**Kick-off: cell stretcher for inverted microscopes**

Heart-muscle laboratories want to pick up one living cell, stretch it and record its force while they watch it. We will build them an add-on for an inverted microscope: two motorised three-axis micromanipulators. One carries the force probe, the other stretches the cell. We expect to sell 30 a year. Parts and assembly should cost no more than €9,000 a set.

**Motion**
- At least 18 mm of motorised travel on every axis, at 1.5 mm/s or more, in steps of 0.5 µm or finer.
- Position must hold with the motors unpowered.
- Stretch: at least 45 µm in all, and 1 µm within 1 ms.
- By hand: at least 30 mm of sideways setting for each manipulator. Tools approach at 45° with 10° of trim each way, and swing aside by at least 75°.
- Each manipulator must also carry other tools of up to 0.25 kg.

**Fit**
- The microscope offers two M4 threads, 93 mm apart and 8 mm deep. Only the rear is open to a spanner.
- The cell lies 120 mm in front of the line of those threads and 22 mm above their face.
- At most 520 mm wide and 260 mm high above that face, cables apart. Mass at most 4.5 kg without cables.

**Connections**
- Our controller gives 12 V, with one 25-pin D socket for each motor.
- The force probe is a bought glass block, 3 x 3 x 5 mm, with an optical fibre in a 0.9 mm jacket that must not bend tighter than 30 mm radius. It ends in an FC/APC plug.

**Surroundings**
- Indoors. The tips stand in saline, and drips on the arms are normal.
- An axis that fails must be exchangeable as a tested unit.

---

**What a cell asks of the machine**

The cell pulls with about a micronewton, so weight, friction and lost motion set the sizes. I take 0.34 kg for arm and tool plus the 0.25 kg payload: 5.8 N. With a tool swung forward at its flattest, the tip is about 203 mm in front of its tower's middle.

**Holding two tips to one microscope**

1. **One bridge, two towers.** Separate stands would need more fixing points than the two threads, and would put bench and microscope between the tips.

2. **The bridge is a bought ball-guide rail**, 39 x 8.5 x 396 mm, in hardened stainless steel, used with the threaded holes it is sold with. Its two preloaded blocks carry the towers. A milled aluminium dovetail bar would save about 0.6 kg but sag three times as much. Steel gives 15 N x 57.5³ / (3 x 200,000 x 1,996) = 2.4 µm at the outermost tower, taking its weight at its middle. Stops allow 24.7 mm inward and 9.5 mm (right) or 10.5 mm (left) outward. An M4 thumb screw clamps each tower.

3. **Screws turned from the rear.** The mounting block has two bays, 28 mm wide and open to the rear, each holding a captive M4 hexagon screw. Tipping is at worst 2 x 5.8 N x 210 mm = 2.4 N m. Over the 13 mm from screws to the block's front edge that is about 94 N a screw.

**Six slides from one design**

4. **Y below, X on it, Z upright on a bracket.** With Z at the bottom, its motor would lift two more slides, about 4 N. The Z motor points up and the X motors outward, in line with their screws. The size limits allow this, so no belt is needed.

5. **All six slides are alike.** This serves the cost aim: each milled slide part is made 180 times a year instead of in three versions of 60. The body is 45 x 45 x 20 mm with 20 mm of travel.

6. **Crossed-roller ways.** A dovetail sticks before it slips, which spoils sub-micron steps. All 5.8 N at the furthest tip gives 5.8 x 208 mm = 1.2 N m on the Y slide. Over the 24 mm between end rollers that is 50 N. The intended preload is about 60 N, but a way's nine rollers share it: 6.7 N each. With 540 mm² as the sum of their squared distances from the middle, the moment puts 1,206 x 12 / (2 x 540) = 13.4 N on an end roller, so the ends would lift. The preload must rise above 9 x 13.4 = 121 N, with the base's bow and the drag in item 8 worked out anew, or the ways must be longer; either must be tested.

7. **Geared DC motor and M4 x 0.7 screw.** A 200-step motor driving this screw directly moves 3.5 µm a full step and needs current to stand still between steps. The 70:1 gearmotor turns at 146 rpm: 146 x 0.7 / 60 = 1.7 mm/s. One encoder count is 0.7 mm / (70 x 2,048) = 0.005 µm. The thread's lead angle of 3.6° is below its friction angle of about 10°, so it locks itself.

| Axis | Needs | Available |
|---|---|---|
| X, Y | 4.3 N springs + about 0.8 N friction and cable | 20 N rated |
| Z | the same + 6.5 N moving weight = 11.6 N | 20 N rated |

   The motor could give 25 N mm / (1.77 mm x tan 13.4°) = 59 N at a friction of 0.15. The driver limits it to 30 N.

8. **Springs take up the backlash.** Two extension springs pull the carriage away from the motor with 1.5 N at the front end and 4.3 N at the rear. Even 1.5 N exceeds the estimated drag of 0.8 N, so the nut stays on one flank. On Z they pull the same way as the weight.

9. **Two 683 bearings, preloaded by a 10 N wave spring.** The rear outer ring is bonded and locates the screw. At 30 N its bond carries 30 / (π x 7 x 3) = 0.5 MPa. Hall switches trip near 10.5 mm each side of the middle; hard stops follow at 11 mm.

**Reaching down to the cell**

10. **Arms hang on face plates in front of the towers.** Each 11 mm bar screws to a face plate with holes at 5.8 mm pitch, so its height can be set. The left bar's tail is relieved and passes the X slide by 0.5 mm on the outer hard stop. That leaves a 1.5 mm web beside the stop boss. The right bar's tail would carry nothing and, set two rows lower, would leave only about 12 mm of outward X travel. So this bar ends flush with the back of its face plate, 3.5 mm in front of the X slide. With Z down, X out and Y back its lower edge would still run 2 mm into the Y slide, so it is cut back by 2.5 mm there, which leaves 0.5 mm on the hard stops.

11. **Swivel and tilt by hand.** A knob clamps a 90° swivel. A shoulder screw clamps the tilt, which has stops at 33° and 57°. A 0.25 kg tool on the longer side asks 2.5 N x 74 mm = 0.18 N m of the tilt's friction, besides the actuator's own weight.

12. **A piezo flexure does the stretching.** With an X or Y slide, the motor would have to reach 6,000 rpm within a fraction of a millisecond. The bought actuator moves 50 µm across its rod.

13. **Stainless 316 and glass at the bath.** The probe's stem and the other side's rod tube are 316; the rods are glass. The arms are anodised; the piezo housing is still bare aluminium and must be anodised too. Saline drips would rust plain steel there, so their knobs, screws and tilt washers are 316 too; the tilt screw's grip must be tested in that softer steel.

**Making**

No part made to our drawings reaches a number that would pay for a mould.

- Milled 6061-T6: mounting block, rail stop, carriers, adapters, slide bases and carriages, end plates, stop bosses, motor mounts and plates, cover caps, brackets, face plates, arms, swivels, tool plates, probe holder, piezo housing, rod clamp. The slides' bases and carriages are masked at their fits before anodising.
- Milled: phosphor bronze nuts, acetal fibre clamps.
- Turned: lead screws, sleeves, spacers and clamp knobs in stainless 303; brass lock nuts; stainless swivel knobs.
- Sawn: 6063 motor covers from a profile; 316 rod tube, then drilled.
- Laser cut: acetal wipers, stainless swivel washers, probe stem (then bent).
- Coiled music wire: return springs, all to one specification.
- Etched and soldered: limit and junction boards.
- Bought: ball guide, roller ways, gearmotors, bearings, wave springs, couplings, magnets, piezo, force probe, glass rod, plugs, grommets, spring pins, standoffs, screws.

**Cables**

Each motor has a 4 mm cable in a free loop, with a grommet that takes pull and twist, and a 25-pin plug. The piezo lead ends in a 9-pin plug. The fibre runs apart, held by two clamps with an arch between them for swivel and tilt.

**Assembly and service**

1. Build the screw, bearings and sleeve, then bond the sleeve into the motor mount.
2. Fit the limit board and the ways. Screw the base to a ground bench plate, because its 3 mm floor bows when free, and set the preload.
3. Fit springs, drive, motor, junction board and cover. Test the slide.
4. Drop the captive screws into the mounting block, then add the rail, stops, carriers and adapters.
5. Bolt on Y, then X, then the bracket with Z already on it. The carriage uncovers two mounting screws at each end of its travel, so a slide that still runs comes off unopened.
6. Add arms, swivels and tools, then the glass parts, and last the fibre's clamps and the plugs.

**Check against the brief**

- Travel: met, 20 mm. Speed: met by calculation, 1.7 mm/s. Steps of 0.5 µm: to be tested; the encoder resolves 0.005 µm.
- Unpowered hold: met by the thread's angle.
- Stretch: 50 µm, met. 1 µm in 1 ms: to be tested with rod and clamp fitted.
- Hand setting: met, 34 mm at the worse tower. Trim ±12° and swing 90°: met.
- Payload: Z thrust met; roller preload missed by the sum in item 6 and to be raised; roller preload and tilt friction to be tested.
- 120 mm forward: met within Y travel. 22 mm height: met by both tips at 45°, and over the full trim once the bars are set by rows. At 35° the piezo rod would stop at 31 mm, so below 45° its bar is screwed on two rows lower: 31 - 11.6 = 19.4 mm. At 55° the probe's rod would rise to only 21 mm, so there its bar goes up a row: 21 + 5.8 = 27 mm.
- Sideways: met. With both towers fully in and the tools at 45°, the rods can meet from 7 mm left to 3 mm right of the mounting's middle. For this the left arm plate is screwed on by its outermost holes. Two holes further out, the probe would stop 1 mm short of the middle at 45° and 13 mm short at 55°; 2 x 7.2 = 14.4 mm covers both.
- Mounting: met; the M4 screws enter the microscope by 6 mm and turn from the rear. Motor and fibre plugs: met.
- Width: met, 466 mm with towers fully out. Height: met, 233 mm.
- Mass: about 4.1 kg, with the rail and its blocks as steel and the plugs counted; to be weighed. Taken as aluminium and without plugs, it would seem to be 3.1 kg.
- Fibre bend radius: to be tested. Saline: not met yet. The slides have no bellows and the 150 V piezo has no seal, so drips must be kept off them. Covers for this aren't in the model yet and must be added before release.
- Exchangeable slides: met. One with a dead motor must be opened first, so that its screw can be turned by hand.
- Cost: not costed; parts and assembly have to be priced against the €9,000 first. The six like slides and the bought rail, used as sold, serve it.

**Open points**

- The tilt screw holds up the release until its grip in 316 is tested, with a 0.25 kg tool on the longer side.
- So do the roller preload (item 6), the missing covers against drips, the piezo housing's anodising and the costing.

design.py (build123d, millimetres) builds the pieces and their assembly, and ends with product, the parts list, where each made piece names the folder of its shop programs. Its other words: bodies: what moves as one, the first standing still; joins: how the copies of a body hold; joints: a tree, each at 0 in the pose drawn; stops: copies that meet at the end of a range; couples: gears, screws, belts and cables; springs: their two ends; cables: drawn only; order: each copy with the way it comes from, and how far; show: about six seconds of the product at work; stands: false if it is held, hung or bolted down; mounted: what a wall, door or bench holds; part_of: the larger machine; yearly: how many are made in a year; spec: the ratings, loads, sizes and flows of such a product; drives: what moves each axis; tools: tool points with their payload. Part 1 of 3:

FILE: design.py
"""Cell stretcher for an inverted microscope: two motorised three-axis manipulators on a bridge."""
import functools
import math

from build123d import *


# ---- Screws: ISO metric coarse threads, ISO 273 medium clearance holes
PITCH = {1.6: 0.35, 2: 0.4, 2.5: 0.45, 3: 0.5, 4: 0.7}
CLEAR = {2: 2.4, 2.5: 2.9, 3: 3.4, 4: 4.5}
KEY = {2: 1.5, 2.5: 2, 3: 2.5, 4: 3}
CAP_D = {2: 3.8, 2.5: 4.5, 3: 5.5, 4: 7}  # ISO 4762
BUTTON = {2.5: (4.7, 1.4), 3: (5.7, 1.65), 4: (7.6, 2.2)}  # ISO 7380
PAN = {1.6: (3.2, 1.3), 2: (4, 1.6), 2.5: (5, 2.1)}  # ISO 7045
HEX = {4: (7, 2.8)}  # ISO 4017
SINK = 2.24  # ISO 10642 head, in thread diameters
SEAT_D = {2: 4.2, 3: 6}  # counterbores
LEAD_IN = 0.3

# ---- Bridge, the solid steel rail of a bought ball guide, used as it is sold, and mounting block
RAIL_L, RAIL_W, RAIL_H = 396, 39, 8.5
RAIL_Z = 33  # underside of the bridge
RAIL_PITCH, RAIL_HOLES, RAIL_ROW = 37, 11, 9.5
RACE_Z, RACE_D = 4.8, 3
BLOCK_L, BLOCK_H, BLOCK_FRONT, BLOCK_REAR = 163, 27, -3.5, 18.5
LIP_FRONT, LIP_H, BLOCK_SCREWS = -14.3, 8, 5
FOOT_X, FOOT_Y, FOOT_GRIP = 46.5, 9.5, 10  # the two hexagon screws into the microscope
BAY_W, BAY_FRONT, BAY_R = 28, 0.5, 5.1  # each lies captive in a bay that opens to the rear, where a 7 mm spanner turns it under the bridge
STOP_X0, STOP_X1, STOP_W, STOP_T, STOP_LOW = 180.5, 201.5, 42, 3, 4
INNER_STOP_X = 2 * RAIL_PITCH
END_HOLE_X = RAIL_PITCH * (RAIL_HOLES - 1) / 2

# ---- Rail carrier; x points outward from the tower's middle, z = 0 is the bridge's underside
TOWER_X = 128.5
RUNNER_X, RUNNER_L, RUNNER_W, RUNNER_Z0, RUNNER_Z1 = -2, 38.5, 54, 2.5, 15.5
RUNNER_TUNNEL_W, BALL_PLAY, RUNNER_TAP = 39.6, 0.02, 5
TUNNEL_W, TUNNEL_Z = 41.4, 8.9
GLIDER_T, GLIDER_Z0, GLIDER_Z1, GLIDER_LUG, GLIDER_LIP = 5, 1.5, 15.2, 2.5, 0.1  # the caps that turn the balls round
GLIDER_SCREW_Y, GLIDER_SCREW_Z, GLIDER_SEAT, GLIDER_SCREW_L, GLIDER_TAP = 22.5, 11.9, 2.2, 8, 6
CARRIER_X0, CARRIER_X1, CARRIER_W, CARRIER_T = -25, 41.5, 58, 7
CLAMP_X0, CLAMP_Z0 = 23.5, 6
CARRIER_Z1 = RUNNER_Z1 + CARRIER_T
KNOB_X, KNOB_Y, KNOB_D, KNOB_H, KNOB_NECK_D, KNOB_NECK_H, KNOB_L = 37, 14.5, 11.5, 4, 7, 3, 15.5
KNOB_TIP_D, KNOB_TIP_L, KNOB_RUN_OUT = 2.8, 1, 1.2
WIPER_T, WIPER_W, WIPER_Z0, WIPER_Z1, WIPER_SCREW_Y, WIPER_SCREW_Z = 1, 52, 8.6, 19.5, 21.5, 15.5
ADAPTER_W, ADAPTER_T, ADAPTER_SEAT = 51, 6.5, 3.3
TOWER_SCREWS = [(RUNNER_X + x, y) for x in (-14, 14) for y in (-9, 9)]
STACK_Z = RAIL_Z + CARRIER_Z1 + ADAPTER_T

# ---- Stage; x runs along the travel toward the motor, z = 0 is the base's underside
STAGE, STAGE_H = 45, 20
END = STAGE / 2
TRAVEL, OVERRUN = 20, 1
HARD_STOP = TRAVEL / 2 + OVERRUN
AXIS_Z = 11.5
MOUNT_ALONG, MOUNT_ACROSS = 12, 7
MOUNT_HOLES = [(x, y) for x in (-MOUNT_ALONG, MOUNT_ALONG) for y in (-MOUNT_ACROSS, MOUNT_ACROSS)]
TURNED_HOLES = [(y, x) for x, y in MOUNT_HOLES]
# The four screws that hold a finished stage lie where the carriage uncovers them, a pair at each end of its travel
FRONT_HOLES, REAR_HOLES = [[(x, y) for y in (-across, across)] for x, across in ((-18.4, 12.4), (16.8, 7.1))]
HOST_HOLES = [(y, turn * x) for x, y in FRONT_HOLES + REAR_HOLES for turn in (-1, 1)]  # for a stage that lies across, either way round
FLOOR, CHANNEL_Y, WALL_Y, WALL_Z, PRELOAD_GAP = 3, 15.3, 19.5, 13.3, 0.5
WEDGE_Y, WEDGE_Z, WEDGE_L = 10, 5.9, 1.2
PAD_Y, PAD_Z, PAD_L, PAD_TAP = 5.7, 4.6, 5.7, 4.2
SIDE_PIN_X, SIDE_PIN_Z, SIDE_TAP_X, SIDE_TAP_Z, SIDE_DEPTH = 18.7, 2.3, 10, 5, 2.5
DECK_Z, DECK_EDGE_Z, DECK_MID_Z, RIB_Y, RIB_Z = 13.5, 13.8, 15, 9, 11.5
RIBS = [(-END, -12), (-2, 2), (12, END)]
DECK_SIDE_TAPS, DECK_SIDE_Z, DECK_SIDE_DEPTH, DECK_SEAT = (-7.5, 7.5), 17, 2.4, 2.3
TOOL_R = 2.1  # inside corners that a 4 mm cutter leaves

# Crossed-roller way, size 1: 8.5 (0/-0.3) x 4 over the pair, rollers of 1.5. Base and carriage are cut for the middle of that tolerance
WAY_L, WAY_SOLD_W, WAY_UNDER, WAY_H, WAY_GAP, WAY_ROLLER = 40, 8.5, 0.3, 4, 0.4, 1.5
WAY_W = WAY_SOLD_W - WAY_UNDER / 2
WAY_Y, WAY_Z = WALL_Y - WAY_W / 2, DECK_Z - WAY_H
WAY_HOLES, WAY_HOLE_BACK = (-15, -5, 5, 15), 1.8
WAY_HOLE_Y = WAY_W / 2 - WAY_HOLE_BACK
WAY_END_Y, WAY_END_TAP = 2, 3.6  # the heads of the end screws cover the V and keep the rollers in
CAGE_ROLLERS, CAGE_PITCH, CAGE_T = 9, 3, 0.2
PRELOAD_X = (-11, 0, 11)
WAY_SEAT = 2.2
WAY_SLOT = 0.8  # the preload rail's screws stand in slots: it can go 0.6 in and 0.5 out, of which the two ways' tolerance takes 0.3

PLATE_W, PLATE_T, PLATE_Z0, PLATE_SCREW_Y, PLATE_SCREW_Z = 29, 3, 7, 10.5, 16.6
PLATE_DOT_Y, PLATE_DOT_Z, PLATE_DOT_D = 9.5, 11, 1.5
BOSS_D, BOSS_Z, BOSS_Z0, BOSS_GAP, BOSS_SCREW_Y, BOSS_SCREW_Z, BOSS_SEAT_R, BOSS_SEAT = 12.5, 7.8, 0.2, 0.3, 4, 2.4, 2.3, 1.6
STEM_D, STEM_Z = 3.4, 7.8

# Springs, nut and screw
ANCHOR_D, ANCHOR_Y, BASE_ANCHOR_X, DECK_ANCHOR_X = 2, 7.6, -20.5, 20
BASE_ANCHOR_L, DECK_ANCHOR_L, ANCHOR_NECK_D, ANCHOR_NECK_L, ANCHOR_TIP = 6, 16, 1.1, 1, 1.3
SPRING_D, SPRING_WIRE, SPRING_Z, SPRING_FREE, SPRING_COILS = 3.6, 0.35, 5, 28, 64  # music wire; the coil lies between the base's floor and the end plate that passes over it
SPRING_TENSION = 0.5  # N, wound in; the pair pulls 1.5 N at the front end and 4.3 N at the rear
HOOK = (ANCHOR_NECK_D + SPRING_WIRE) / 2  # a spring's end lies behind the neck of its pin
# The nut bears on the face of the carriage's lug. Its screws have 0.3 of room all round, so it finds the lead screw's axis before they are tightened
LUG_X0, LUG_X1, LUG_W, LUG_Z0, LUG_BORE, LUG_HOLE = -9, -5.5, 13, 8, 4.6, 2.6
NUT_L, NUT_W, NUT_Z0, NUT_Z1, NUT_SCREW_Y = 8, 12.4, 7, 14.6, 4.3
MAGNET_D, MAGNET_H, MAGNET_X, MAGNET_SEAT = 3, 2, 0, 1  # grade N45, south pole down, 1.1 over the Hall switches
SCREW_D, LEAD = 4, PITCH[4]
SCREW_X0, THREAD_X1 = -17, 15
# Two 683 ZZ, back to back; no ring is pressed, and the lock nut clamps only the inner rings and their spacer. The rear outer ring is bonded against the sleeve's web
# and locates the screw. The front one slides, and a wave spring pushes it off the web: the preload of 10 N pulls the screw the same way as the return springs
BEARING_BORE, BEARING_D, BEARING_W, BEARING_RING_D, BEARING_SLIP, BEARING_BOND = 3, 7, 3, 4.3, 0.01, 0.02
BEARING_X, WEB_L, WEB_BORE, SPACER_D, SPACER_BORE = 26, 1.5, 5.9, 4.2, 3.1
WAVE_D, WAVE_BORE, WAVE_L, WAVE_FREE = 6.8, 5.8, 1.5, 2.3  # 12.5 N/mm
SPACER_X, SPACER_L = BEARING_X + BEARING_W, WAVE_L + WEB_L
WEB_X0 = SPACER_X + WAVE_L
WEB_X1 = WEB_X0 + WEB_L
SLEEVE_D, SLEEVE_X0, SLEEVE_X1 = 10, 24, 38
MOUNT_BORE, SLEEVE_PLAY = 9, 0.03  # held by retaining compound, which leaves the bearing seat round
LOCK_X, LOCK_D, LOCK_L, LOCK_NOSE_D, LOCK_NOSE_L, LOCK_SLOT_W, LOCK_SLOT = WEB_X1 + BEARING_W, 5.4, 3.2, 4.2, 0.5, 1.2, 0.8
TAIL_D, TAIL_X0, TAIL_FLAT, SHAFT_PLAY = 2, 38.7, 0.25, 0.01
COUPLING_D, COUPLING_X, COUPLING_L, COUPLING_HUB, COUPLING_SCREWS = 8, 38.8, 10, 3, (1.5, 8.5)
COUPLING_SET_L = 2.5  # both set screws end inside the hub, 0.6 or more from the mount's bore, and get thread locker
SLIT_W, SLIT_PITCH, SLIT_DEPTH, SLIT_TURNS = 0.3, 0.9, 6, (0, 180, 90, 270)
TAIL_THREAD_X, FLAT_X, TAIL_X1 = LOCK_X - 0.5, COUPLING_X + 0.3, COUPLING_X + COUPLING_HUB

# Motor mount, gearmotor and cover
COVER_W, COVER_H, COVER_WALL, COVER_R = 30, 19.5, 1.5, 0.5
FLANGE_X, COVER_X0, COVER_X1 = 34, 36, 91.5
FLUTE_PITCH, FLUTE_W, FLUTE_DEPTH, SIDE_FLUTES, TOP_FLUTES = 2.5, 1.6, 0.12, 7, 11
COVER_Z0 = AXIS_Z - COVER_H / 2
SPIGOT_W, SPIGOT_H = COVER_W - 2 * COVER_WALL - 0.3, COVER_H - 2 * COVER_WALL - 0.3
SPIGOT_X1, SPIGOT_R, KEY_HOLE_D = 50.2, 1, 3
SLIP_FIT = 0.04  # of the prongs in the base's channel, and of the motor plate in its recess
PRONG_X0, PRONG_Y, PRONG_Z, PRONG_LEAD_IN, PRONG_SCREW_X, PRONG_SCREW_Y = 6.5, 10.6, 8.5, 0.6, (9.5, 19.5), 12.9
DUCT_X0, DUCT_Y0, DUCT_Y1, DUCT_Z, NOTCH_Y, NOTCH_W = 30, 3.5, 9.5, 5.4, 7, 7  # way of the limit lead and its plug
RECESS_D, RECESS_DEPTH, RECESS_OPEN = 17, 0.8, 8  # centres the motor plate on the bearings
MOTOR_PLATE_T = 1.8
# Two M2 standoffs (0.15 N m, thread locker) clamp the motor plate and carry the junction board
POST_Y, POST_Z, STANDOFF_FLATS, STANDOFF_TAP = 10.2, 5.5, 4, 4
LONG_STANDOFF = (30, 5)  # hexagon, stud
POSTS = [(-POST_Y, -POST_Z), (POST_Y, POST_Z)]
# Two more stand on the mount itself, clear of plate and board. The cover's tie screws (0.08 N m, thread locker) pull on these alone
TIE_Y, TIE_L, TIE_TAP, TIE_ROOM = 10.7, 16, 6, 5.2
TIES = [(-TIE_Y, 0), (TIE_Y, 0)]
MOTOR_X = SPIGOT_X1 + MOTOR_PLATE_T
GEAR_D, GEAR_L, MOTOR_D, MOTOR_L, ENCODER_L = 16, 12, 15, 15.5, 1.5
PILOT_D, PILOT_L, MOTOR_SCREW_Y, MOTOR_TAP = 6, 1, 5.5, 3.2
MOTOR_SHAFT_D, MOTOR_SHAFT_L, MOTOR_FLAT, MOTOR_FLAT_L = 3, 6.2, 0.25, 4.5
MOTOR_PINS, MOTOR_PIN_PITCH, MOTOR_PIN_D, MOTOR_PIN_L = 6, 2, 0.5, 3
MOTOR_X1 = MOTOR_X + GEAR_L + MOTOR_L + ENCODER_L
CAP_T, CAP_PLUG, CAP_PLUG_Y = 1.5, 1.5, 6
CAP_X1 = COVER_X1 + CAP_T
GROMMET_D, GROMMET_LIP, CABLE_D = 9.5, 1.5, 4
GROMMET_SLOT_L, GROMMET_SLOT_W, GROMMET_BARB = 8, 6, 0.5  # the slot passes the cable's plug, and keeps the cable from twisting

# Boards, with JST SUR sockets
LIMIT_T, LIMIT_W, LIMIT_X0, LIMIT_X1 = 0.8, 7.2, -16.5, 21.5
LIMIT_SCREWS, LIMIT_SOCKET_X, BOARD_HOLE = (-2.75, 2.75), 19.2, 2.2
HALL_REACH = 2.3  # a switch of 205 to 355 G trips when the magnet is this far from it, within 0.25: halfway between the end of the travel and the hard stop
HALL_X = [MAGNET_X + end * (TRAVEL / 2 + OVERRUN / 2 + HALL_REACH) for end in (-1, 1)]
JUNCTION_W, JUNCTION_H, JUNCTION_T, JUNCTION_PIN_HOLE, JUNCTION_NOTCH = 26.6, 15.6, 1, 0.8, (8.7, 2, 1)
JUNCTION_X = MOTOR_X + LONG_STANDOFF[0]
AXIS_SOCKET, LEAD_SOCKET = (0, 4.6), (1.6, -5.2)
TOP_PLUG_H, SIDE_PLUG_H, LIMIT_LEAD_D, CORE_D = 3.9, 1.75, 1.2, 0.4

# ---- Tower: where the slides stand
X_SET = {-1: -1, 1: -9}
Z_SET = 7.5
Z_STAGE_Y, Z_STAGE_UP = -2, 42.8  # the Z base's underside, and its middle above the X carriage
BRACKET_D, BRACKET_H, BRACKET_WALL, BRACKET_FOOT, BRACKET_RIB = 19, 52.5, 5.5, 6.5, 4
BRACKET_TONGUE_W, BRACKET_TONGUE_H, BRACKET_R, BRACKET_SEAT = 22, 63.5, 3.1, 3.3
BRACKET_SCREWS = [(x, y) for x, y in MOUNT_HOLES + TURNED_HOLES if y > 0]

# Face plate: x across, y up from the Z carriage's middle, z out of the carriage
FACE_W, FACE_T, FACE_TOP, FACE_BOTTOM = 55, 9.5, 23.2, -57.4
FACE_PAD_W, FACE_PAD_L, FACE_PAD_T = 22, 36, 4
FACE_COLUMN, FACE_PITCH, FACE_ROWS, FACE_FIRST, FACE_SEAT_D, FACE_SEAT = 14, 5.8, 14, 20.3, 6.5, 4.5
FACE_SIDE_TAP = 6
ARM_ROW = {-1: 9, 1: 8}

# Arm: y = 0 is the face plate's front, z = 0 the bar's underside
BAR_W, BAR_H, BAR_FRONT, BAR_REAR, BAR_SEAT = 11, 27.6, -60, 60, 12.6
ARM_X = 5  # the line of the arm screws, from the side that bears on the face plate
TAIL_ROOM_Y, TAIL_ROOM_H, TAIL_ROOM_R, BASE_ROOM, BOSS_ROOM, BOSS_ROOM_W = 11, 17.5, 3.1, 6.5, 9.5, 14.5
BOSS_ROOM_Y = FACE_T + FACE_PAD_T + STAGE_H - Z_STAGE_Y
BAR_STEP = 2.5  # under the right bar's rear end, which passes over the Y slide's base when the bar is set two rows lower
BRACE_D, BRACE_H, BRACE_SEAT_D, BRACE_SEAT, BRACE_SCREW_Y = 22, 10, 7, 8, -8
BRACE_Z = BAR_H - BRACE_H / 2
BAR_SCREWS = [(FACE_T / 2, BRACE_Z), (FACE_T / 2, BRACE_Z - 3 * FACE_PITCH), (BRACE_SCREW_Y, BRACE_Z)]
ARM_W, ARM_T, ARM_L, PIVOT_Y = 28, 5.5, 44.5, -75
GRID_PITCH, GRID_FIRST, RING_R = 7.2, 19.8, 9.3
GRID = [((i - 1.5) * GRID_PITCH, GRID_FIRST + j * GRID_PITCH) for i in range(4) for j in range(4) if i in (0, 3) or j in (0, 3)]
ARM_SCREWS = [PIVOT_Y + GRID_FIRST + j * GRID_PITCH for j in (0, 3)]
PIVOT_X = {-1: 1.5 * GRID_PITCH, 1: 0.5 * GRID_PITCH}  # from the line of the arm screws; the left plate stands far in, so that the rods can meet on the mounting's middle

# Swivel and tilt: x toward the tip
SWIVEL_RANGE, SWIVEL_SLOT, SWIVEL_END, PIVOT_D, PIVOT_PLAY = 90, 2.7, 20.5, 5, 0.04
PIVOT_KNOB_D, PIVOT_KNOB_H, PIVOT_THREAD_L = 13, 8, 5.4
TAB_T, TAB_END_D, TAB_BORE = 0.5, 5.4, 5.2  # the lock screw holds this washer by its tab, so a swivel that is nudged can't turn the knob
PIVOT_GRIP = ARM_T + TAB_T
HINGE_X, HINGE_Z, EAR_W, TONGUE_X, TONGUE_R, BEVEL_X = 19, -3.05, 9, 14.6, 4.1, 13.5
TILT, TILT_RANGE = 45, 12
# The tilt screw's shoulder fits ear and tongue, and stops short of its recess's floor
HINGE_D, HINGE_PLAY, HINGE_L, HINGE_THREAD_L, HINGE_NECK_L, HINGE_RECESS, HINGE_TAP = 3, 0.02, 12, 5, 0.7, 3, 8.5
HINGE_HEAD_D, HINGE_HEAD_H = 5, 2
WASHER_D, WASHER_BORE, WASHER_T = 7, 3.2, 0.5  # DIN 137 M3
EAR_R = ARM_T / 2
NOTCH_X = EAR_R * (math.cos(math.radians(TILT_RANGE)) + math.sin(math.radians(TILT_RANGE)))
STOP_FLAT = 1.3  # the two flats on the tongue's nose that end the tilt

# Force probe side, along the tilt plate from its pivot
PROBE_PLATE_L, RELIEF_X0, RELIEF_X1, RELIEF_W, RELIEF_DEPTH = 42.3, 23.5, 40, 23, 0.8
HOLDER_X0, HOLDER_STEP, HOLDER_T, HOLDER_STEP_T = 10.5, 16, 4, 2.5
HOLDER_SCREW, PEG, PEG_D, PEG_L, PEG_PLAY = (13.3, -11), (19, -2), 4, 5, 0.03
STEM_T, STEM_W, STEM_X0, STEM_BEND_X, STEM_BEND, STEM_R, STEM_L = 1.5, 22.5, 24, 44.5, 37, 1.5, 33
STEM_LEG, STEM_TIP_W, STEM_WINDOW_X, STEM_WINDOW_L, STEM_POCKET_PLAY = 2.5, 4, 39, 21, 0.15
STEM_SCREWS, STEM_SCREW_ROOM = [(29.5, -6), (29.5, 6)], 1
PROBE_BLOCK, PROBE_L, PROBE_LAP = 3, 5, 3
HEEL_L, HEEL_H = 1.5, 2.4  # bevel that lets the rod reach the cover glass first at every tilt
CLIP_L, CLIP_Y0, CLIP_Y1, CLIP_T, CLIP_REACH, CLIP_GROOVE_W, CLIP_GROOVE = 5, -2.5, 6, 3, 4, 1.2, 0.8  # fibre clamps
HOLDER_CLIP, BAR_CLIP = (19, 6), (2, 55)
LEAF_L, LEAF_W, LEAF_T, RIDGE, CELL_ROD_D, CELL_ROD_L, CELL_L = 1.2, 0.4, 0.04, 0.1, 0.025, 0.5, 0.1

# Piezo side, along the backing bar from its pivot
PIEZO_BAR_L, FORK_X, FORK_W = 57.5, 43, 13
HOUSING_X0, HOUSING_X1, HOUSING_Z0, HOUSING_Z1, HOUSING_PAD_X = -16, 21, 4.3, 15.2, 4.5
HOUSING_SCREWS, HOUSING_SCREW_Z, HOUSING_SEAT_D, HOUSING_SEAT, HOUSING_HOLE_D = (-10, 15), 9.9, 6.5, 2, 3.5
HOUSING_FEET = [(8.5, 12), (7, -12), (18, -12)]
PIEZO_W, PIEZO_Z0, PIEZO_Z1, PIEZO_NECK_X, PIEZO_HEAD_X, PIEZO_X1 = 20, 5.4, 15, 37, 43, 60
PIEZO_STROKE, PIEZO_WALL, STACK, STACK_L, FLEXURE_T, FLEXURE_Y, FLEXURE_X0 = 0.05, 1.5, 5, 36, 0.5, 4.5, 20
PIEZO_LEAD_Y, PIEZO_LEAD_Z, PIEZO_LEAD_D, PIEZO_TAP = -7.5, 7.5, 2, 4
PIEZO_BOLT_X, PIEZO_BOLT_Y = (0.5, 26.5, 39), 6.5
ROD_CLAMP_X0, ROD_CLAMP_X1, ROD_CLAMP_W, ROD_CLAMP_Z0, ROD_SCREW_X, ROD_SCREW_Y, ROD_SET_X = 46, 57, 11.5, -0.3, 55, 3.6, 50
TUBE_D, TUBE_WALL, TUBE_Z, TUBE_X0, TUBE_X1 = 1.8, 0.5, 3.6, 46, 83
GLASS_D, GLASS_IN, GLASS_OUT = 1, 6, 2
GLASS_SEAT_D, GLASS_MOUTH_D = 1.1, 1.3  # drilled in the tube's end, with room for the glue and a shoulder to stop on

# D plugs (IEC 60807-3): pins, shell width, flange holes, hood width, hood length
DB25, DE9 = (25, 39, 47.04, 55, 42), (9, 17, 24.99, 32, 40)
HOOD_H, SHELL_H, SHELL_L, PLUG_PIN_PITCH, PLUG_ROW, PLUG_HOLE_D = 15.5, 8.4, 6, 2.77, 1.42, 3.05
HOOD_SEAM, HOOD_RIB_X, HOOD_RIB_W, HOOD_RIB_L, HOOD_RIB_DEPTH, HOOD_SCREW_X = 0.4, (3, 5, 7, 9), 1, 9, 0.5, 16
BOOT_D, BOOT_L = 4.5, 8
# FC/APC fibre plug (IEC 61754-13)
FIBRE_D, FC_NUT_D, FC_FERRULE_D = 0.9, 10, 2.5

UP, DOWN = (0, 0, 1), (0, 0, -1)
ON_FLOOR = (Align.CENTER, Align.CENTER, Align.MIN)


# ================================================================ features
def block(x0, x1, y0, y1, z0, z1, mode=Mode.ADD):
    with Locations(((x0 + x1) / 2, (y0 + y1) / 2, (z0 + z1) / 2)):
        Box(abs(x1 - x0), abs(y1 - y0), abs(z1 - z0), mode=mode)


def pocket(x0, x1, y0, y1, z0, z1, radius):
    with BuildSketch(Plane.XY.offset(z0)) as outline:
        with Locations(((x0 + x1) / 2, (y0 + y1) / 2)):
            RectangleRounded(x1 - x0, y1 - y0, radius)
    extrude(outline.sketch, amount=z1 - z0, mode=Mode.SUBTRACT)


def rod(points, way, d, length, mode=Mode.ADD):
    with Locations(*[Plane(p, z_dir=way) for p in points]):
        Cylinder(d / 2, length, align=ON_FLOOR, mode=mode)


def drill(points, way, d, depth):
    rod(points, way, d, depth, Mode.SUBTRACT)


def cone(points, way, d0, d1):
    """A 90 degree countersink or lead-in, from d0 at the face to d1."""
    with Locations(*[Plane(p, z_dir=way) for p in points]):
        Cone(d0 / 2, d1 / 2, (d0 - d1) / 2, align=ON_FLOOR, mode=Mode.SUBTRACT)


def tap(points, way, d, depth):
    """A blind thread, and the core hole that runs on under it."""
    drill(points, way, d, depth)
    drill(points, way, d - PITCH[d], depth + 2 * PITCH[d])


def counterbore(points, way, d, depth, seat, seat_d=None):
    drill(points, way, CLEAR[d], depth)
    drill(points, way, seat_d or SEAT_D[d], seat)


def countersink(points, way, d, depth):
    drill(points, way, CLEAR[d], depth)
    cone(points, way, SINK * d, CLEAR[d])


def at_z(points, z):
    return [(x, y, z) for x, y in points]


def both(value):
    return (-value, value)


def turned(profile):
    """Revolves (diameter, z) corners about z."""
    with BuildSketch(Plane.XZ) as half:
        Polygon(*[(d / 2, z) for d, z in profile], align=None)
    revolve(half.sketch, Axis.Z)


def hexagon(z, across, depth):
    with BuildSketch(Plane.XY.offset(z)) as socket:
        RegularPolygon(across / 2, 6, major_radius=False)
    extrude(socket.sketch, amount=-depth, mode=Mode.SUBTRACT)


# ================================================================ standard parts
def shank(d, length):
    return [(d, 0.12 * d - length), (0.76 * d, -length), (0, -length)]


@functools.cache
def make_screw(standard, d, length):
    with BuildPart() as screw:
        if standard == "ISO4762":
            turned([(0, d), (CAP_D[d] - 0.2 * d, d), (CAP_D[d], 0.9 * d), (CAP_D[d], 0), (d, 0), *shank(d, length)])
            hexagon(d, KEY[d], 0.55 * d)
        elif standard == "ISO10642":
            turned([(0, 0), (SINK * d, 0), (d, (1 - SINK) * d / 2), *shank(d, length)])
            hexagon(0, 0.65 * d, 0.45 * d)
        elif standard == "ISO4017":
            flats, high = HEX[d]
            corners, bevel = flats / math.cos(math.radians(30)), 0.1 * d
            turned([(0, high), (flats, high), (corners, high - bevel), (corners, bevel), (flats, 0), (d, 0), *shank(d, length)])
            with BuildSketch():
                RegularPolygon(flats / 2, 6, major_radius=False)
            extrude(amount=length, both=True, mode=Mode.INTERSECT)
        elif standard == "ISO4026":
            turned([(0, 0), (d, 0), *shank(d, length)])
            hexagon(0, 0.48 * d, 0.5 * d)
        else:
            head, high = (BUTTON if standard == "ISO7380" else PAN)[d]
            rim, crown = (0.15, 0.4) if standard == "ISO7380" else (0.45, 0.6)
            with BuildSketch(Plane.XZ):
                with BuildLine():
                    Polyline((head / 2, rim * high), (head / 2, 0), (d / 2, 0), *[(a / 2, z) for a, z in shank(d, length)], (0, high), (crown * head / 2, high))
                    RadiusArc((crown * head / 2, high), (head / 2, rim * high), head / 2)
                make_face()
            revolve(axis=Axis.Z)
            if standard == "ISO7380":
                hexagon(high, 0.6 * d, 0.6 * high)
            else:
                block(*both(0.5 * d), *both(0.12 * d), 0.45 * high, high, Mode.SUBTRACT)
                block(*both(0.12 * d), *both(0.5 * d), 0.45 * high, high, Mode.SUBTRACT)
    return screw.part


def make_bearing_inner():
    with BuildPart() as ring:
        rod([(0, 0, 0)], UP, BEARING_RING_D, BEARING_W)
        drill([(0, 0, 0)], UP, BEARING_BORE, BEARING_W)
    return ring.part


def make_bearing_outer():
    shield_d, shield = 5.8, 0.3
    with BuildPart() as ring:
        rod([(0, 0, 0)], UP, BEARING_D, BEARING_W)
        drill([(0, 0, 0)], UP, BEARING_RING_D + 0.04, BEARING_W)
        drill([(0, 0, 0), (0, 0, BEARING_W - shield)], UP, shield_d, shield)
    return ring.part


def make_bearing_spring():
    with BuildPart() as spring:
        rod([(0, 0, 0)], UP, WAVE_D, WAVE_L)
        drill([(0, 0, 0)], UP, WAVE_BORE, WAVE_L)
    return spring.part


def make_wave_washer():
    with BuildPart() as washer:
        rod([(0, 0, 0)], UP, WASHER_D, WASHER_T)
        drill([(0, 0, 0)], UP, WASHER_BORE, WASHER_T)
    return washer.part


def make_tilt_screw():
    neck, shoulder = 2.5 - 1.3 * PITCH[2.5], HINGE_D - HINGE_PLAY
    with BuildPart() as screw:
        turned([(0, HINGE_HEAD_H), (HINGE_HEAD_D - 2 * LEAD_IN, HINGE_HEAD_H), (HINGE_HEAD_D, HINGE_HEAD_H - LEAD_IN), (HINGE_HEAD_D, 0), (shoulder, 0), (shoulder, -HINGE_L),
                (neck, -HINGE_L), (neck, -HINGE_L - HINGE_NECK_L), (2.5, -HINGE_L - HINGE_NECK_L), *shank(2.5, HINGE_L + HINGE_THREAD_L)])
        hexagon(HINGE_HEAD_H, KEY[2.5], 0.6 * HINGE_HEAD_H)
    return screw.part


def make_standoff(length, stud):
    with BuildPart() as standoff:
        with BuildSketch():
            RegularPolygon(STANDOFF_FLATS / 2, 6, major_radius=False, rotation=30)
        extrude(amount=length)
        turned([(0, 0), (2, 0), *shank(2, stud)])
        drill([(0, 0, length)], DOWN, 2, STANDOFF_TAP)
    return standoff.part


def make_coupling():
    """Slit coupling: stiff in torsion, and soft against the offset between gearhead and lead screw."""
    with BuildPart() as coupling:
        turned([(TAIL_D, 0), (COUPLING_D, 0), (COUPLING_D, COUPLING_L), (MOTOR_SHAFT_D, COUPLING_L), (MOTOR_SHAFT_D, COUPLING_HUB), (TAIL_D, COUPLING_HUB)])
        drill([(0, 0, z) for z in COUPLING_SCREWS], (0, 1, 0), 2, COUPLING_D / 2)
        for k, turn in enumerate(SLIT_TURNS):
            with Locations(Pos(0, 0, COUPLING_L / 2 + (k - (len(SLIT_TURNS) - 1) / 2) * SLIT_PITCH) * Rot(0, 0, turn)):
                block(-COUPLING_D, SLIT_DEPTH - COUPLING_D / 2, *both(COUPLING_D), *both(SLIT_W / 2), Mode.SUBTRACT)
    return coupling.part


def make_magnet():
    with BuildPart() as magnet:
        rod([(0, 0, 0)], UP, MAGNET_D, MAGNET_H)
        chamfer(magnet.edges().filter_by(GeomType.CIRCLE), 0.15)
    return magnet.part


def make_anchor(length):
    """Spring anchor pin, DIN 1469; z = 0 is the middle of its neck."""
    with BuildPart() as pin:
        turned([(0, ANCHOR_TIP), (ANCHOR_D - 0.4, ANCHOR_TIP), (ANCHOR_D, ANCHOR_TIP - 0.2), (ANCHOR_D, ANCHOR_NECK_L / 2), (ANCHOR_NECK_D, ANCHOR_NECK_L / 2),
                (ANCHOR_NECK_D, -ANCHOR_NECK_L / 2), (ANCHOR_D, -ANCHOR_NECK_L / 2), *shank(ANCHOR_D, length - ANCHOR_TIP)])
    return pin.part


def make_grommet():
    """Moulded on the cable's jacket; it snaps into the cap and takes pull, push and twist."""
    with BuildPart() as grommet:
        rod([(0, 0, 0)], UP, GROMMET_D, GROMMET_LIP)
        fillet(grommet.edges().group_by(Axis.Z)[-1], 0.6 * GROMMET_LIP)
        with BuildSketch():
            SlotOverall(GROMMET_SLOT_L, GROMMET_SLOT_W)
        extrude(amount=-CAP_T)
        with BuildSketch(Plane.XY.offset(-CAP_T)):
            SlotOverall(GROMMET_SLOT_L + 2 * GROMMET_BARB, GROMMET_SLOT_W + 2 * GROMMET_BARB)
        extrude(amount=-GROMMET_LIP)
        chamfer(grommet.edges().group_by(Axis.Z)[0], 2 * GROMMET_BARB)
        drill([(0, 0, GROMMET_LIP)], DOWN, CABLE_D, CAP_T + 2 * GROMMET_LIP)
    return grommet.part


def make_way_rail():
    """One V rail; y = 0 is the line of the rollers, the rail lies toward +y."""
    reach = WAY_ROLLER / math.sqrt(2) + 0.01
    with BuildPart() as rail:
        block(*both(WAY_L / 2), WAY_GAP / 2, WAY_W / 2, 0, WAY_H)
        with BuildSketch(Plane.YZ):
            Polygon((0, WAY_H / 2 - reach), (reach, WAY_H / 2), (0, WAY_H / 2 + reach), align=None)
        extrude(amount=WAY_L / 2, both=True, mode=Mode.SUBTRACT)
        drill([(x, WAY_HOLE_Y, 0) for x in WAY_HOLES], UP, 2, WAY_H)
        for end in both(1):
            drill([(end * WAY_L / 2, WAY_END_Y, WAY_H / 2)], (-end, 0, 0), 1.6, WAY_END_TAP)
    return rail.part


def make_way_cage():
    with BuildPart() as cage:
        block(*both(CAGE_ROLLERS * CAGE_PITCH / 2), *both(CAGE_T / 2), 0.3, WAY_H - 0.3)
        for k in range(CAGE_ROLLERS):
            with Locations(((k - (CAGE_ROLLERS - 1) / 2) * CAGE_PITCH, 0, WAY_H / 2)):
                Cylinder(WAY_ROLLER / 2, WAY_ROLLER - 0.1, rotation=(45 if k % 2 else -45, 0, 0))
    return cage.part


def motor_pins():
    return [((k - (MOTOR_PINS - 1) / 2) * MOTOR_PIN_PITCH, 0) for k in range(MOTOR_PINS)]


def make_gearhead():
    """z = 0 is the face that bears on the motor plate; the motor lies toward +z."""
    with BuildPart() as case:
        rod([(0, 0, 0)], UP, GEAR_D, GEAR_L)
        rod([(0, 0, 0)], DOWN, PILOT_D - 0.02, PILOT_L)
        drill([(0, 0, -PILOT_L)], UP, MOTOR_SHAFT_D + 0.04, PILOT_L + GEAR_L / 2)
        drill([(x, 0, 0) for x in both(MOTOR_SCREW_Y)], UP, 2, MOTOR_TAP)
    return case.part


def make_motor():
    with BuildPart() as motor:
        rod([(0, 0, GEAR_L)], UP, MOTOR_D, MOTOR_L)
    return motor.part


def make_encoder():
    with BuildPart() as encoder:
        rod([(0, 0, GEAR_L + MOTOR_L)], UP, MOTOR_D, ENCODER_L)
        rod(at_z(motor_pins(), MOTOR_X1 - MOTOR_X), UP, MOTOR_PIN_D, MOTOR_PIN_L)
    return encoder.part


def make_motor_shaft():
    with BuildPart() as shaft:
        rod([(0, 0, GEAR_L / 2)], DOWN, MOTOR_SHAFT_D - SHAFT_PLAY, GEAR_L / 2 + MOTOR_SHAFT_L)
        block(*both(MOTOR_SHAFT_D), MOTOR_SHAFT_D / 2 - MOTOR_FLAT, MOTOR_SHAFT_D, -MOTOR_SHAFT_L, MOTOR_FLAT_L - MOTOR_SHAFT_L, Mode.SUBTRACT)
    return shaft.part


def make_piezo_frame():
    room_z0, room_z1 = PIEZO_Z0 + PIEZO_WALL, PIEZO_Z1 - PIEZO_WALL
    slit = (FLEXURE_T + PIEZO_STROKE) / 2
    with BuildPart() as frame:
        block(HOUSING_X0, PIEZO_NECK_X, *both(PIEZO_W / 2), PIEZO_Z0, PIEZO_Z1)
        block(PIEZO_NECK_X, PIEZO_HEAD_X - 0.5, *both(PIEZO_W / 2 - PIEZO_WALL), PIEZO_Z0, PIEZO_Z1)
        block(PIEZO_HEAD_X - STACK_L - STACK, PIEZO_HEAD_X, *both(STACK / 2 + 0.5), room_z0, room_z1, Mode.SUBTRACT)
        block(FLEXURE_X0 + STACK, PIEZO_HEAD_X, *both(FLEXURE_Y + 1), room_z0, room_z1, Mode.SUBTRACT)
        for y in both(FLEXURE_Y):
            block(FLEXURE_X0, PIEZO_HEAD_X, y - slit, y + slit, room_z0, room_z1, Mode.SUBTRACT)
        drill([(x, PIEZO_W / 2, HOUSING_SCREW_Z) for x in HOUSING_SCREWS], (0, -1, 0), 3, PIEZO_TAP + 1)
        drill([(HOUSING_X0, PIEZO_LEAD_Y, PIEZO_LEAD_Z)], (1, 0, 0), PIEZO_LEAD_D + 0.2, PIEZO_TAP)
        bolts = [(x, y) for x in PIEZO_BOLT_X for y in both(PIEZO_BOLT_Y)]
        rod(at_z(bolts, PIEZO_Z1), UP, CAP_D[2], 2)
        with Locations(*bolts):
            hexagon(PIEZO_Z1 + 2, KEY[2], 1.1)
        rod([(x, y, PIEZO_Z0) for x, y in bolts if x > HOUSING_X1], DOWN, CAP_D[2], 2)
    return frame.part


def make_piezo_stack():
    middle = (PIEZO_Z0 + PIEZO_Z1) / 2
    with BuildPart() as stack:
        block(PIEZO_HEAD_X - STACK_L - STACK, PIEZO_HEAD_X - STACK, *both(STACK / 2), middle - STACK / 2, middle + STACK / 2)
    return stack.part


def make_piezo_head():
    """The moving platform, with its two guiding leaves and the lever that the stack pushes."""
    z0, z1 = PIEZO_Z0 + PIEZO_WALL + 0.03, PIEZO_Z1 - PIEZO_WALL - 0.03
    with BuildPart() as head:
        block(PIEZO_HEAD_X, PIEZO_X1, *both(PIEZO_W / 2), PIEZO_Z0, PIEZO_Z1)
        for y in both(FLEXURE_Y):
            block(FLEXURE_X0, PIEZO_HEAD_X, y - FLEXURE_T / 2, y + FLEXURE_T / 2, z0, z1)
        with BuildSketch(Plane.XY.offset(z0)):
            Polygon((PIEZO_HEAD_X - STACK, -2), (PIEZO_HEAD_X - STACK, -1), (PIEZO_HEAD_X, 3), (PIEZO_HEAD_X, 2), align=None)
        extrude(amount=z1 - z0, dir=UP)
        drill([(ROD_SCREW_X, y, PIEZO_Z1) for y in both(ROD_SCREW_Y)], DOWN, CLEAR[2], PIEZO_Z1 - PIEZO_Z0)
    return head.part


def make_force_probe():
    """Glass block with its cantilever and cell rod; x toward the tip, z = 0 the glued face."""
    with BuildPart() as probe:
        with BuildSketch(Plane.XZ):
            Polygon((0, 0), (PROBE_L - HEEL_L, 0), (PROBE_L, HEEL_H), (PROBE_L, PROBE_BLOCK), (0, PROBE_BLOCK), align=None)
        extrude(amount=PROBE_BLOCK / 2, both=True)
        block(PROBE_L - LEAF_L, PROBE_L - LEAF_L + LEAF_W, PROBE_BLOCK / 2, PROBE_BLOCK / 2 + RIDGE, PROBE_BLOCK - LEAF_W, PROBE_BLOCK)
        block(PROBE_L - LEAF_L, PROBE_L, PROBE_BLOCK / 2 + RIDGE, PROBE_BLOCK / 2 + RIDGE + LEAF_T, PROBE_BLOCK - LEAF_W, PROBE_BLOCK)
        rod([(PROBE_L, PROBE_BLOCK / 2 + RIDGE + LEAF_T / 2, PROBE_BLOCK - LEAF_W / 2)], (1, 0, 0), CELL_ROD_D, CELL_ROD_L)
    return probe.part


def make_cell_rod():
    with BuildPart() as glass:
        turned([(0, -GLASS_IN), (GLASS_D, -GLASS_IN), (GLASS_D, 0), (CELL_ROD_D, GLASS_OUT), (CELL_ROD_D, GLASS_OUT + CELL_ROD_L), (0, GLASS_OUT + CELL_ROD_L)])
    return glass.part


def make_plug_hood(kind, cable_d):
    """Two ribbed halves, screwed together. The cable enters at x = 0; the hood lies on z = 0."""
    _, _, holes, wide, long = kind
    half = [(0, 7), (5, 7), (long - 20, wide / 2 - 7), (long - 9, wide / 2 - 7), (long - 9, wide / 2), (long, wide / 2)]
    with BuildPart() as hood:
        with BuildSketch() as outline:
            Polygon(*[(x, -y) for x, y in half], *half[::-1], align=None)
        extrude(amount=HOOD_H)
        chamfer(hood.edges().group_by(Axis.Z)[0] + hood.edges().group_by(Axis.Z)[-1], 0.8)
        with BuildSketch(Plane.XY.offset((HOOD_H - HOOD_SEAM) / 2)):
            Rectangle(3 * long, 2 * wide)
            add(offset(outline.sketch, -HOOD_SEAM, kind=Kind.INTERSECTION, mode=Mode.PRIVATE), mode=Mode.SUBTRACT)
        extrude(amount=HOOD_SEAM, mode=Mode.SUBTRACT)
        for x in HOOD_RIB_X:
            for z in (0, HOOD_H):
                block(x, x + HOOD_RIB_W, *both(HOOD_RIB_L / 2), z - HOOD_RIB_DEPTH, z + HOOD_RIB_DEPTH, Mode.SUBTRACT)
        screws = [(HOOD_SCREW_X, y) for y in both(wide / 6)]
        drill(at_z(screws, HOOD_H), DOWN, SEAT_D[2] + 0.4, PAN[2][1])
        rod(at_z(screws, HOOD_H - PAN[2][1]), UP, *PAN[2])
        with Locations(*at_z(screws, HOOD_H)):
            Box(0.5, PAN[2][0], 1.2, mode=Mode.SUBTRACT)
        block(12, long - 3, -6, 6, 2, HOOD_H - 2, Mode.SUBTRACT)
        drill([(0, 0, HOOD_H / 2)], (1, 0, 0), cable_d + 0.4, 12)
    return hood.part


def make_plug_boot():
    with BuildPart() as boot:
        rod([(0, 0, HOOD_H / 2)], (-1, 0, 0), BOOT_D, BOOT_L)
        drill([(0, 0, HOOD_H / 2)], (-1, 0, 0), PIEZO_LEAD_D + 0.1, BOOT_L)
    return boot.part


def make_plug_shell(kind, jack_screws=False):
    pins, shell, holes, wide, long = kind
    with BuildPart() as plug:
        block(long, long + 1, *both(wide / 2 - 1), 1.5, HOOD_H - 1.5)
        with BuildSketch(Plane.YZ.offset(long + 1)) as outline:
            with Locations((0, HOOD_H / 2)):
                Trapezoid(shell + 1.5, SHELL_H + 0.8, 80, rotation=180)
            fillet(outline.vertices(), 2.6)
            offset(amount=-0.4, mode=Mode.SUBTRACT)
        extrude(amount=SHELL_L)
        rows = [(count, z) for count, z in ((pins // 2 + 1, PLUG_ROW), (pins // 2, -PLUG_ROW))]
        rod([(long + 1, (k - (count - 1) / 2) * PLUG_PIN_PITCH, HOOD_H / 2 + z) for count, z in rows for k in range(count)], (1, 0, 0), 1, SHELL_L - 1)
        ears = [(long + 1, y, HOOD_H / 2) for y in both(holes / 2)]
        if jack_screws:
            rod(ears, (1, 0, 0), 2.8, SHELL_L - 2)
        else:
            drill(ears, (-1, 0, 0), PLUG_HOLE_D, 1)
    return plug.part


def make_fibre_plug():
    boot, body, nut, ferrule = 20, 28, 38, 40
    with BuildPart() as plug:
        turned([(FIBRE_D + 0.2, 0), (3, 0), (6, boot), (7, boot), (7, body), (FC_NUT_D, body), (FC_NUT_D, nut), (FC_FERRULE_D, nut), (FC_FERRULE_D, ferrule), (0, ferrule), (0, boot), (FIBRE_D + 0.2, boot)])
    return plug.part


# ================================================================ bridge
def rail_holes():
    return [((k - (RAIL_HOLES - 1) / 2) * RAIL_PITCH, y) for k in range(RAIL_HOLES) for y in both(RAIL_ROW)]


def block_screws():
    return [((k - (BLOCK_SCREWS - 1) / 2) * RAIL_PITCH, -RAIL_ROW) for k in range(BLOCK_SCREWS)]


def races(x):
    return [(x, y, RACE_Z) for y in both(RAIL_W / 2)]


def glider_taps(end):
    return [(end * RUNNER_L / 2, y, GLIDER_SCREW_Z) for y in both(GLIDER_SCREW_Y)]


def make_bridge():
    with BuildPart() as bridge:
        block(*both(RAIL_L / 2), *both(RAIL_W / 2), 0, RAIL_H)
        drill(races(-RAIL_L / 2), (1, 0, 0), RACE_D, RAIL_L)
        drill(at_z(rail_holes(), 0), UP, 4, RAIL_H)
    return bridge.part


def make_mounting_block():
    with BuildPart() as mount:
        block(*both(BLOCK_L / 2), BLOCK_FRONT, BLOCK_REAR, -BLOCK_H, 0)
        block(*both(BLOCK_L / 2), LIP_FRONT, BLOCK_FRONT, -LIP_H, 0)
        drill(at_z(block_screws(), -LIP_H), UP, CLEAR[4], LIP_H)
        for x in both(FOOT_X):
            pocket(x - BAY_W / 2, x + BAY_W / 2, BAY_FRONT, BLOCK_REAR + BAY_W, FOOT_GRIP - BLOCK_H, 0, BAY_R)
        drill([(x, FOOT_Y, -BLOCK_H) for x in both(FOOT_X)], UP, CLEAR[4], FOOT_GRIP)
    return mount.part


def make_rail_stop():
    with BuildPart() as stop:
        block(STOP_X0, STOP_X1, *both(STOP_W / 2), RAIL_H, RAIL_H + STOP_T)
        block(RAIL_L / 2, STOP_X1, *both(STOP_W / 2), STOP_LOW, RAIL_H)
        drill([(END_HOLE_X, y, RAIL_H) for y in both(RAIL_ROW)], UP, CLEAR[4], STOP_T)
    return stop.part

def make_rail_carriage():
    """The ball guide's steel block."""
    leg = RUNNER_L / 2 - GLIDER_LUG
    with BuildPart() as runner:
        block(*both(RUNNER_L / 2), *both(RUNNER_W / 2), TUNNEL_Z, RUNNER_Z1)
        for side in both(1):
            block(*both(leg), side * RUNNER_TUNNEL_W / 2, side * RUNNER_W / 2, RUNNER_Z0, TUNNEL_Z)
            drill(glider_taps(side), (-side, 0, 0), 2, GLIDER_TAP)
        rod(races(-leg), (1, 0, 0), RACE_D - BALL_PLAY, 2 * leg)
        drill([(x - RUNNER_X, y, RUNNER_Z1) for x, y in TOWER_SCREWS], DOWN, 3, RUNNER_TAP)
    return runner.part


def make_glider_cap():
    """The block's ball-return cap with its seal; x = 0 lies on the block's end."""
    with BuildPart() as cap:
        block(0, GLIDER_T, *both(RUNNER_W / 2), GLIDER_Z0, GLIDER_Z1)
        block(0, GLIDER_T, *both(RAIL_W / 2 + GLIDER_LIP), 0, RAIL_H + GLIDER_LIP, Mode.SUBTRACT)
        rod(races(0), (1, 0, 0), RACE_D - 2 * GLIDER_LIP, GLIDER_T)
        for side in both(1):
            block(-GLIDER_LUG, 0, side * RUNNER_TUNNEL_W / 2, side * RUNNER_W / 2, GLIDER_Z0, TUNNEL_Z)
        counterbore([(GLIDER_T, y, GLIDER_SCREW_Z) for y in both(GLIDER_SCREW_Y)], (-1, 0, 0), 2, GLIDER_T, GLIDER_SEAT)
    return cap.part


def make_carrier():
    with BuildPart() as carrier:
        block(CARRIER_X0, CARRIER_X1, *both(CARRIER_W / 2), RUNNER_Z1, CARRIER_Z1)
        block(CLAMP_X0, CARRIER_X1, *both(CARRIER_W / 2), CLAMP_Z0, RUNNER_Z1)
        block(CLAMP_X0, CARRIER_X1, *both(TUNNEL_W / 2), CLAMP_Z0, TUNNEL_Z, Mode.SUBTRACT)
        drill(at_z(TOWER_SCREWS, CARRIER_Z1), DOWN, CLEAR[3], CARRIER_T)
        drill([(KNOB_X, y, CARRIER_Z1) for y in both(KNOB_Y)], DOWN, 4, CARRIER_Z1 - TUNNEL_Z)
        tap([(CARRIER_X1, y, WIPER_SCREW_Z) for y in both(WIPER_SCREW_Y)], (-1, 0, 0), 2.5, 6)
    return carrier.part


def make_wiper():
    with BuildPart() as wiper:
        with BuildSketch():
            with Locations((0, (WIPER_Z0 + WIPER_Z1) / 2)):
                RectangleRounded(WIPER_W, WIPER_Z1 - WIPER_Z0, 1)
            with Locations(*[(y, WIPER_SCREW_Z) for y in both(WIPER_SCREW_Y)]):
                Circle(CLEAR[2.5] / 2, mode=Mode.SUBTRACT)
        extrude(amount=WIPER_T)
    return wiper.part


def clamp_knob_profile():
    top, c = KNOB_NECK_H + KNOB_H, 0.5
    return [(KNOB_TIP_D, -KNOB_L), (KNOB_TIP_D, KNOB_TIP_L - KNOB_L), (4, KNOB_TIP_L + (4 - KNOB_TIP_D) / 2 - KNOB_L), (4, 0), (KNOB_NECK_D, 0), (KNOB_NECK_D, KNOB_NECK_H),
            (KNOB_D - 2 * c, KNOB_NECK_H), (KNOB_D, KNOB_NECK_H + c), (KNOB_D, top - c), (KNOB_D - 2 * c, top)]


def make_clamp_knob():
    with BuildPart() as knob:
        turned([(0, -KNOB_L), *clamp_knob_profile(), (0, KNOB_NECK_H + KNOB_H)])
    return knob.part


def make_adapter():
    with BuildPart() as adapter:
        block(*both(ADAPTER_W / 2), *both(ADAPTER_W / 2), 0, ADAPTER_T)
        counterbore(at_z(TOWER_SCREWS, ADAPTER_T), DOWN, 3, ADAPTER_T, ADAPTER_SEAT)
        drill(at_z(HOST_HOLES, ADAPTER_T), DOWN, 3, ADAPTER_T)
    return adapter.part


# ================================================================ stage
PRELOAD_WAY_SCREWS, DATUM_WAY_SCREWS = [[(x, y) for x in WAY_HOLES] for y in both(WAY_Y + WAY_HOLE_Y)]
DECK_WAY_SCREWS = [(x, y) for y in both(WAY_Y - WAY_HOLE_Y) for x in (WAY_HOLES[0], WAY_HOLES[-1])]  # the mounting holes lie over the inner two
PRONG_SCREWS = [(x, y) for x in PRONG_SCREW_X for y in both(PRONG_SCREW_Y)]
NUT_SCREWS = [(LUG_X0, y, AXIS_Z) for y in both(NUT_SCREW_Y)]
BASE_ANCHORS = [(BASE_ANCHOR_X, y) for y in both(ANCHOR_Y)]
DECK_ANCHORS = [(DECK_ANCHOR_X, y) for y in both(ANCHOR_Y)]
STEM_X1 = LUG_X0 - HARD_STOP  # the carriage's lug meets the boss's stem at the front end of the travel
SLEEVE_ROOM_X = SLEEVE_X0 - HARD_STOP  # the carriage meets the sleeve at the rear end
SLEEVE_ROOM_Y = SLEEVE_D / 2 + 0.3
SLEEVE_ROOM_Z = AXIS_Z + SLEEVE_ROOM_Y


def make_stage_base():
    with BuildPart() as base:
        block(*both(END), *both(END), 0, WALL_Z)
        block(*both(END), -WALL_Y - PRELOAD_GAP, WALL_Y, WAY_Z, WALL_Z, Mode.SUBTRACT)
        block(*both(END), *both(CHANNEL_Y), FLOOR, WAY_Z, Mode.SUBTRACT)
        with BuildSketch(Plane.YZ.offset(-END)):
            Polygon((WEDGE_Y, FLOOR), (CHANNEL_Y, FLOOR), (CHANNEL_Y, WEDGE_Z), align=None)
            mirror(about=Plane.YZ)
        extrude(amount=WEDGE_L, dir=(1, 0, 0))
        block(-END, PAD_L - END, *both(PAD_Y), FLOOR, PAD_Z)
        drill(at_z(FRONT_HOLES, FLOOR), DOWN, CLEAR[3], FLOOR)
        countersink(at_z(REAR_HOLES, FLOOR), DOWN, 3, FLOOR)
        countersink(at_z(PRONG_SCREWS, 0), UP, 2, FLOOR)
        counterbore(at_z(DATUM_WAY_SCREWS, 0), UP, 2, WAY_Z, WAY_SEAT)
        for width, depth in ((CLEAR[2], WAY_Z), (SEAT_D[2], WAY_SEAT)):
            with BuildSketch():
                with Locations(*PRELOAD_WAY_SCREWS):
                    SlotCenterToCenter(WAY_SLOT, width, rotation=90)
            extrude(amount=depth, mode=Mode.SUBTRACT)
        drill(at_z(BASE_ANCHORS, 0), UP, ANCHOR_D, FLOOR)
        drill([(x, 0, 0) for x in LIMIT_SCREWS], UP, 2, FLOOR)
        drill([(x, -END, AXIS_Z) for x in PRELOAD_X], (0, 1, 0), 2, END - WALL_Y)
        tap([(-END, y, BOSS_SCREW_Z) for y in both(BOSS_SCREW_Y)], (1, 0, 0), 2, PAD_TAP)
        for side in both(1):
            drill([(x, side * END, SIDE_PIN_Z) for x in both(SIDE_PIN_X)], (0, -side, 0), 2, SIDE_DEPTH)
            tap([(SIDE_TAP_X, side * END, SIDE_TAP_Z)], (0, -side, 0), 3, 4)
    return base.part


def make_stage_carriage():
    shoulder = WAY_Y - WAY_W / 2
    with BuildPart() as deck:
        block(*both(END), *both(END), DECK_EDGE_Z, STAGE_H)
        block(*both(END), *both(WAY_Y - WAY_GAP / 2), DECK_Z, DECK_EDGE_Z)
        block(*both(END), *both(RIB_Y), DECK_Z, DECK_MID_Z, Mode.SUBTRACT)
        for side in both(1):
            for x0, x1 in RIBS:
                block(x0, x1, side * RIB_Y, side * shoulder, RIB_Z, DECK_Z)
            tap([(x, side * END, DECK_SIDE_Z) for x in DECK_SIDE_TAPS], (0, -side, 0), 2, DECK_SIDE_DEPTH)
        block(LUG_X0, LUG_X1, *both(RIB_Y), DECK_Z, DECK_MID_Z)
        block(LUG_X0, LUG_X1, *both(LUG_W / 2), LUG_Z0, DECK_Z)
        drill([(LUG_X0, 0, AXIS_Z)], (1, 0, 0), LUG_BORE, LUG_X1 - LUG_X0)
        drill(NUT_SCREWS, (1, 0, 0), LUG_HOLE, LUG_X1 - LUG_X0)
        pocket(SLEEVE_ROOM_X, STAGE, *both(SLEEVE_ROOM_Y), DECK_Z, SLEEVE_ROOM_Z, TOOL_R - 0.5)
        drill(at_z(MOUNT_HOLES + TURNED_HOLES + HOST_HOLES, STAGE_H), DOWN, 3, STAGE_H - DECK_Z)
        counterbore(at_z(DECK_WAY_SCREWS, STAGE_H), DOWN, 2, STAGE_H - DECK_Z, DECK_SEAT)
        drill(at_z(DECK_ANCHORS, STAGE_H), DOWN, ANCHOR_D, STAGE_H - DECK_MID_Z)
        tap([(-END, y, PLATE_SCREW_Z) for y in both(PLATE_SCREW_Y)], (1, 0, 0), 2, 3.6)
    return deck.part


def make_end_plate():
    """Closes the moving rails' ends. x across the stage, y up, z = 0 the outer face."""
    with BuildPart() as plate:
        with BuildSketch():
            with Locations((0, (PLATE_Z0 + STAGE_H) / 2)):
                Rectangle(PLATE_W, STAGE_H - PLATE_Z0)
            with Locations((0, BOSS_Z)):
                Circle(BOSS_D / 2 + BOSS_GAP, mode=Mode.SUBTRACT)
            with Locations((0, BOSS_Z / 2)):
                Rectangle(BOSS_D + 2 * BOSS_GAP, BOSS_Z, mode=Mode.SUBTRACT)
        extrude(amount=PLATE_T)
        countersink([(y, PLATE_SCREW_Z, 0) for y in both(PLATE_SCREW_Y)], UP, 2, PLATE_T)
        drill([(PLATE_DOT_Y, PLATE_DOT_Z, 0)], UP, PLATE_DOT_D, PLATE_T)
    return plate.part


def make_stop_boss():
    with BuildPart() as boss:
        with BuildSketch():
            with Locations((0, BOSS_Z)):
                Circle(BOSS_D / 2)
            with Locations((0, (BOSS_Z0 + BOSS_Z) / 2)):
                Rectangle(BOSS_D, BOSS_Z - BOSS_Z0)
        extrude(amount=PLATE_T)
        rod([(0, STEM_Z, PLATE_T)], UP, STEM_D, STEM_X1 + END)
        drill([(y, BOSS_SCREW_Z, 0) for y in both(BOSS_SCREW_Y)], UP, CLEAR[2], PLATE_T)
        for side in both(1):  # the screws' heads lie flush, as the arm bar passes close by
            pocket(*sorted((side * (BOSS_SCREW_Y - BOSS_SEAT_R), side * BOSS_D)), -BOSS_D, BOSS_SCREW_Z + BOSS_SEAT_R, 0, BOSS_SEAT, BOSS_SEAT_R)
    return boss.part
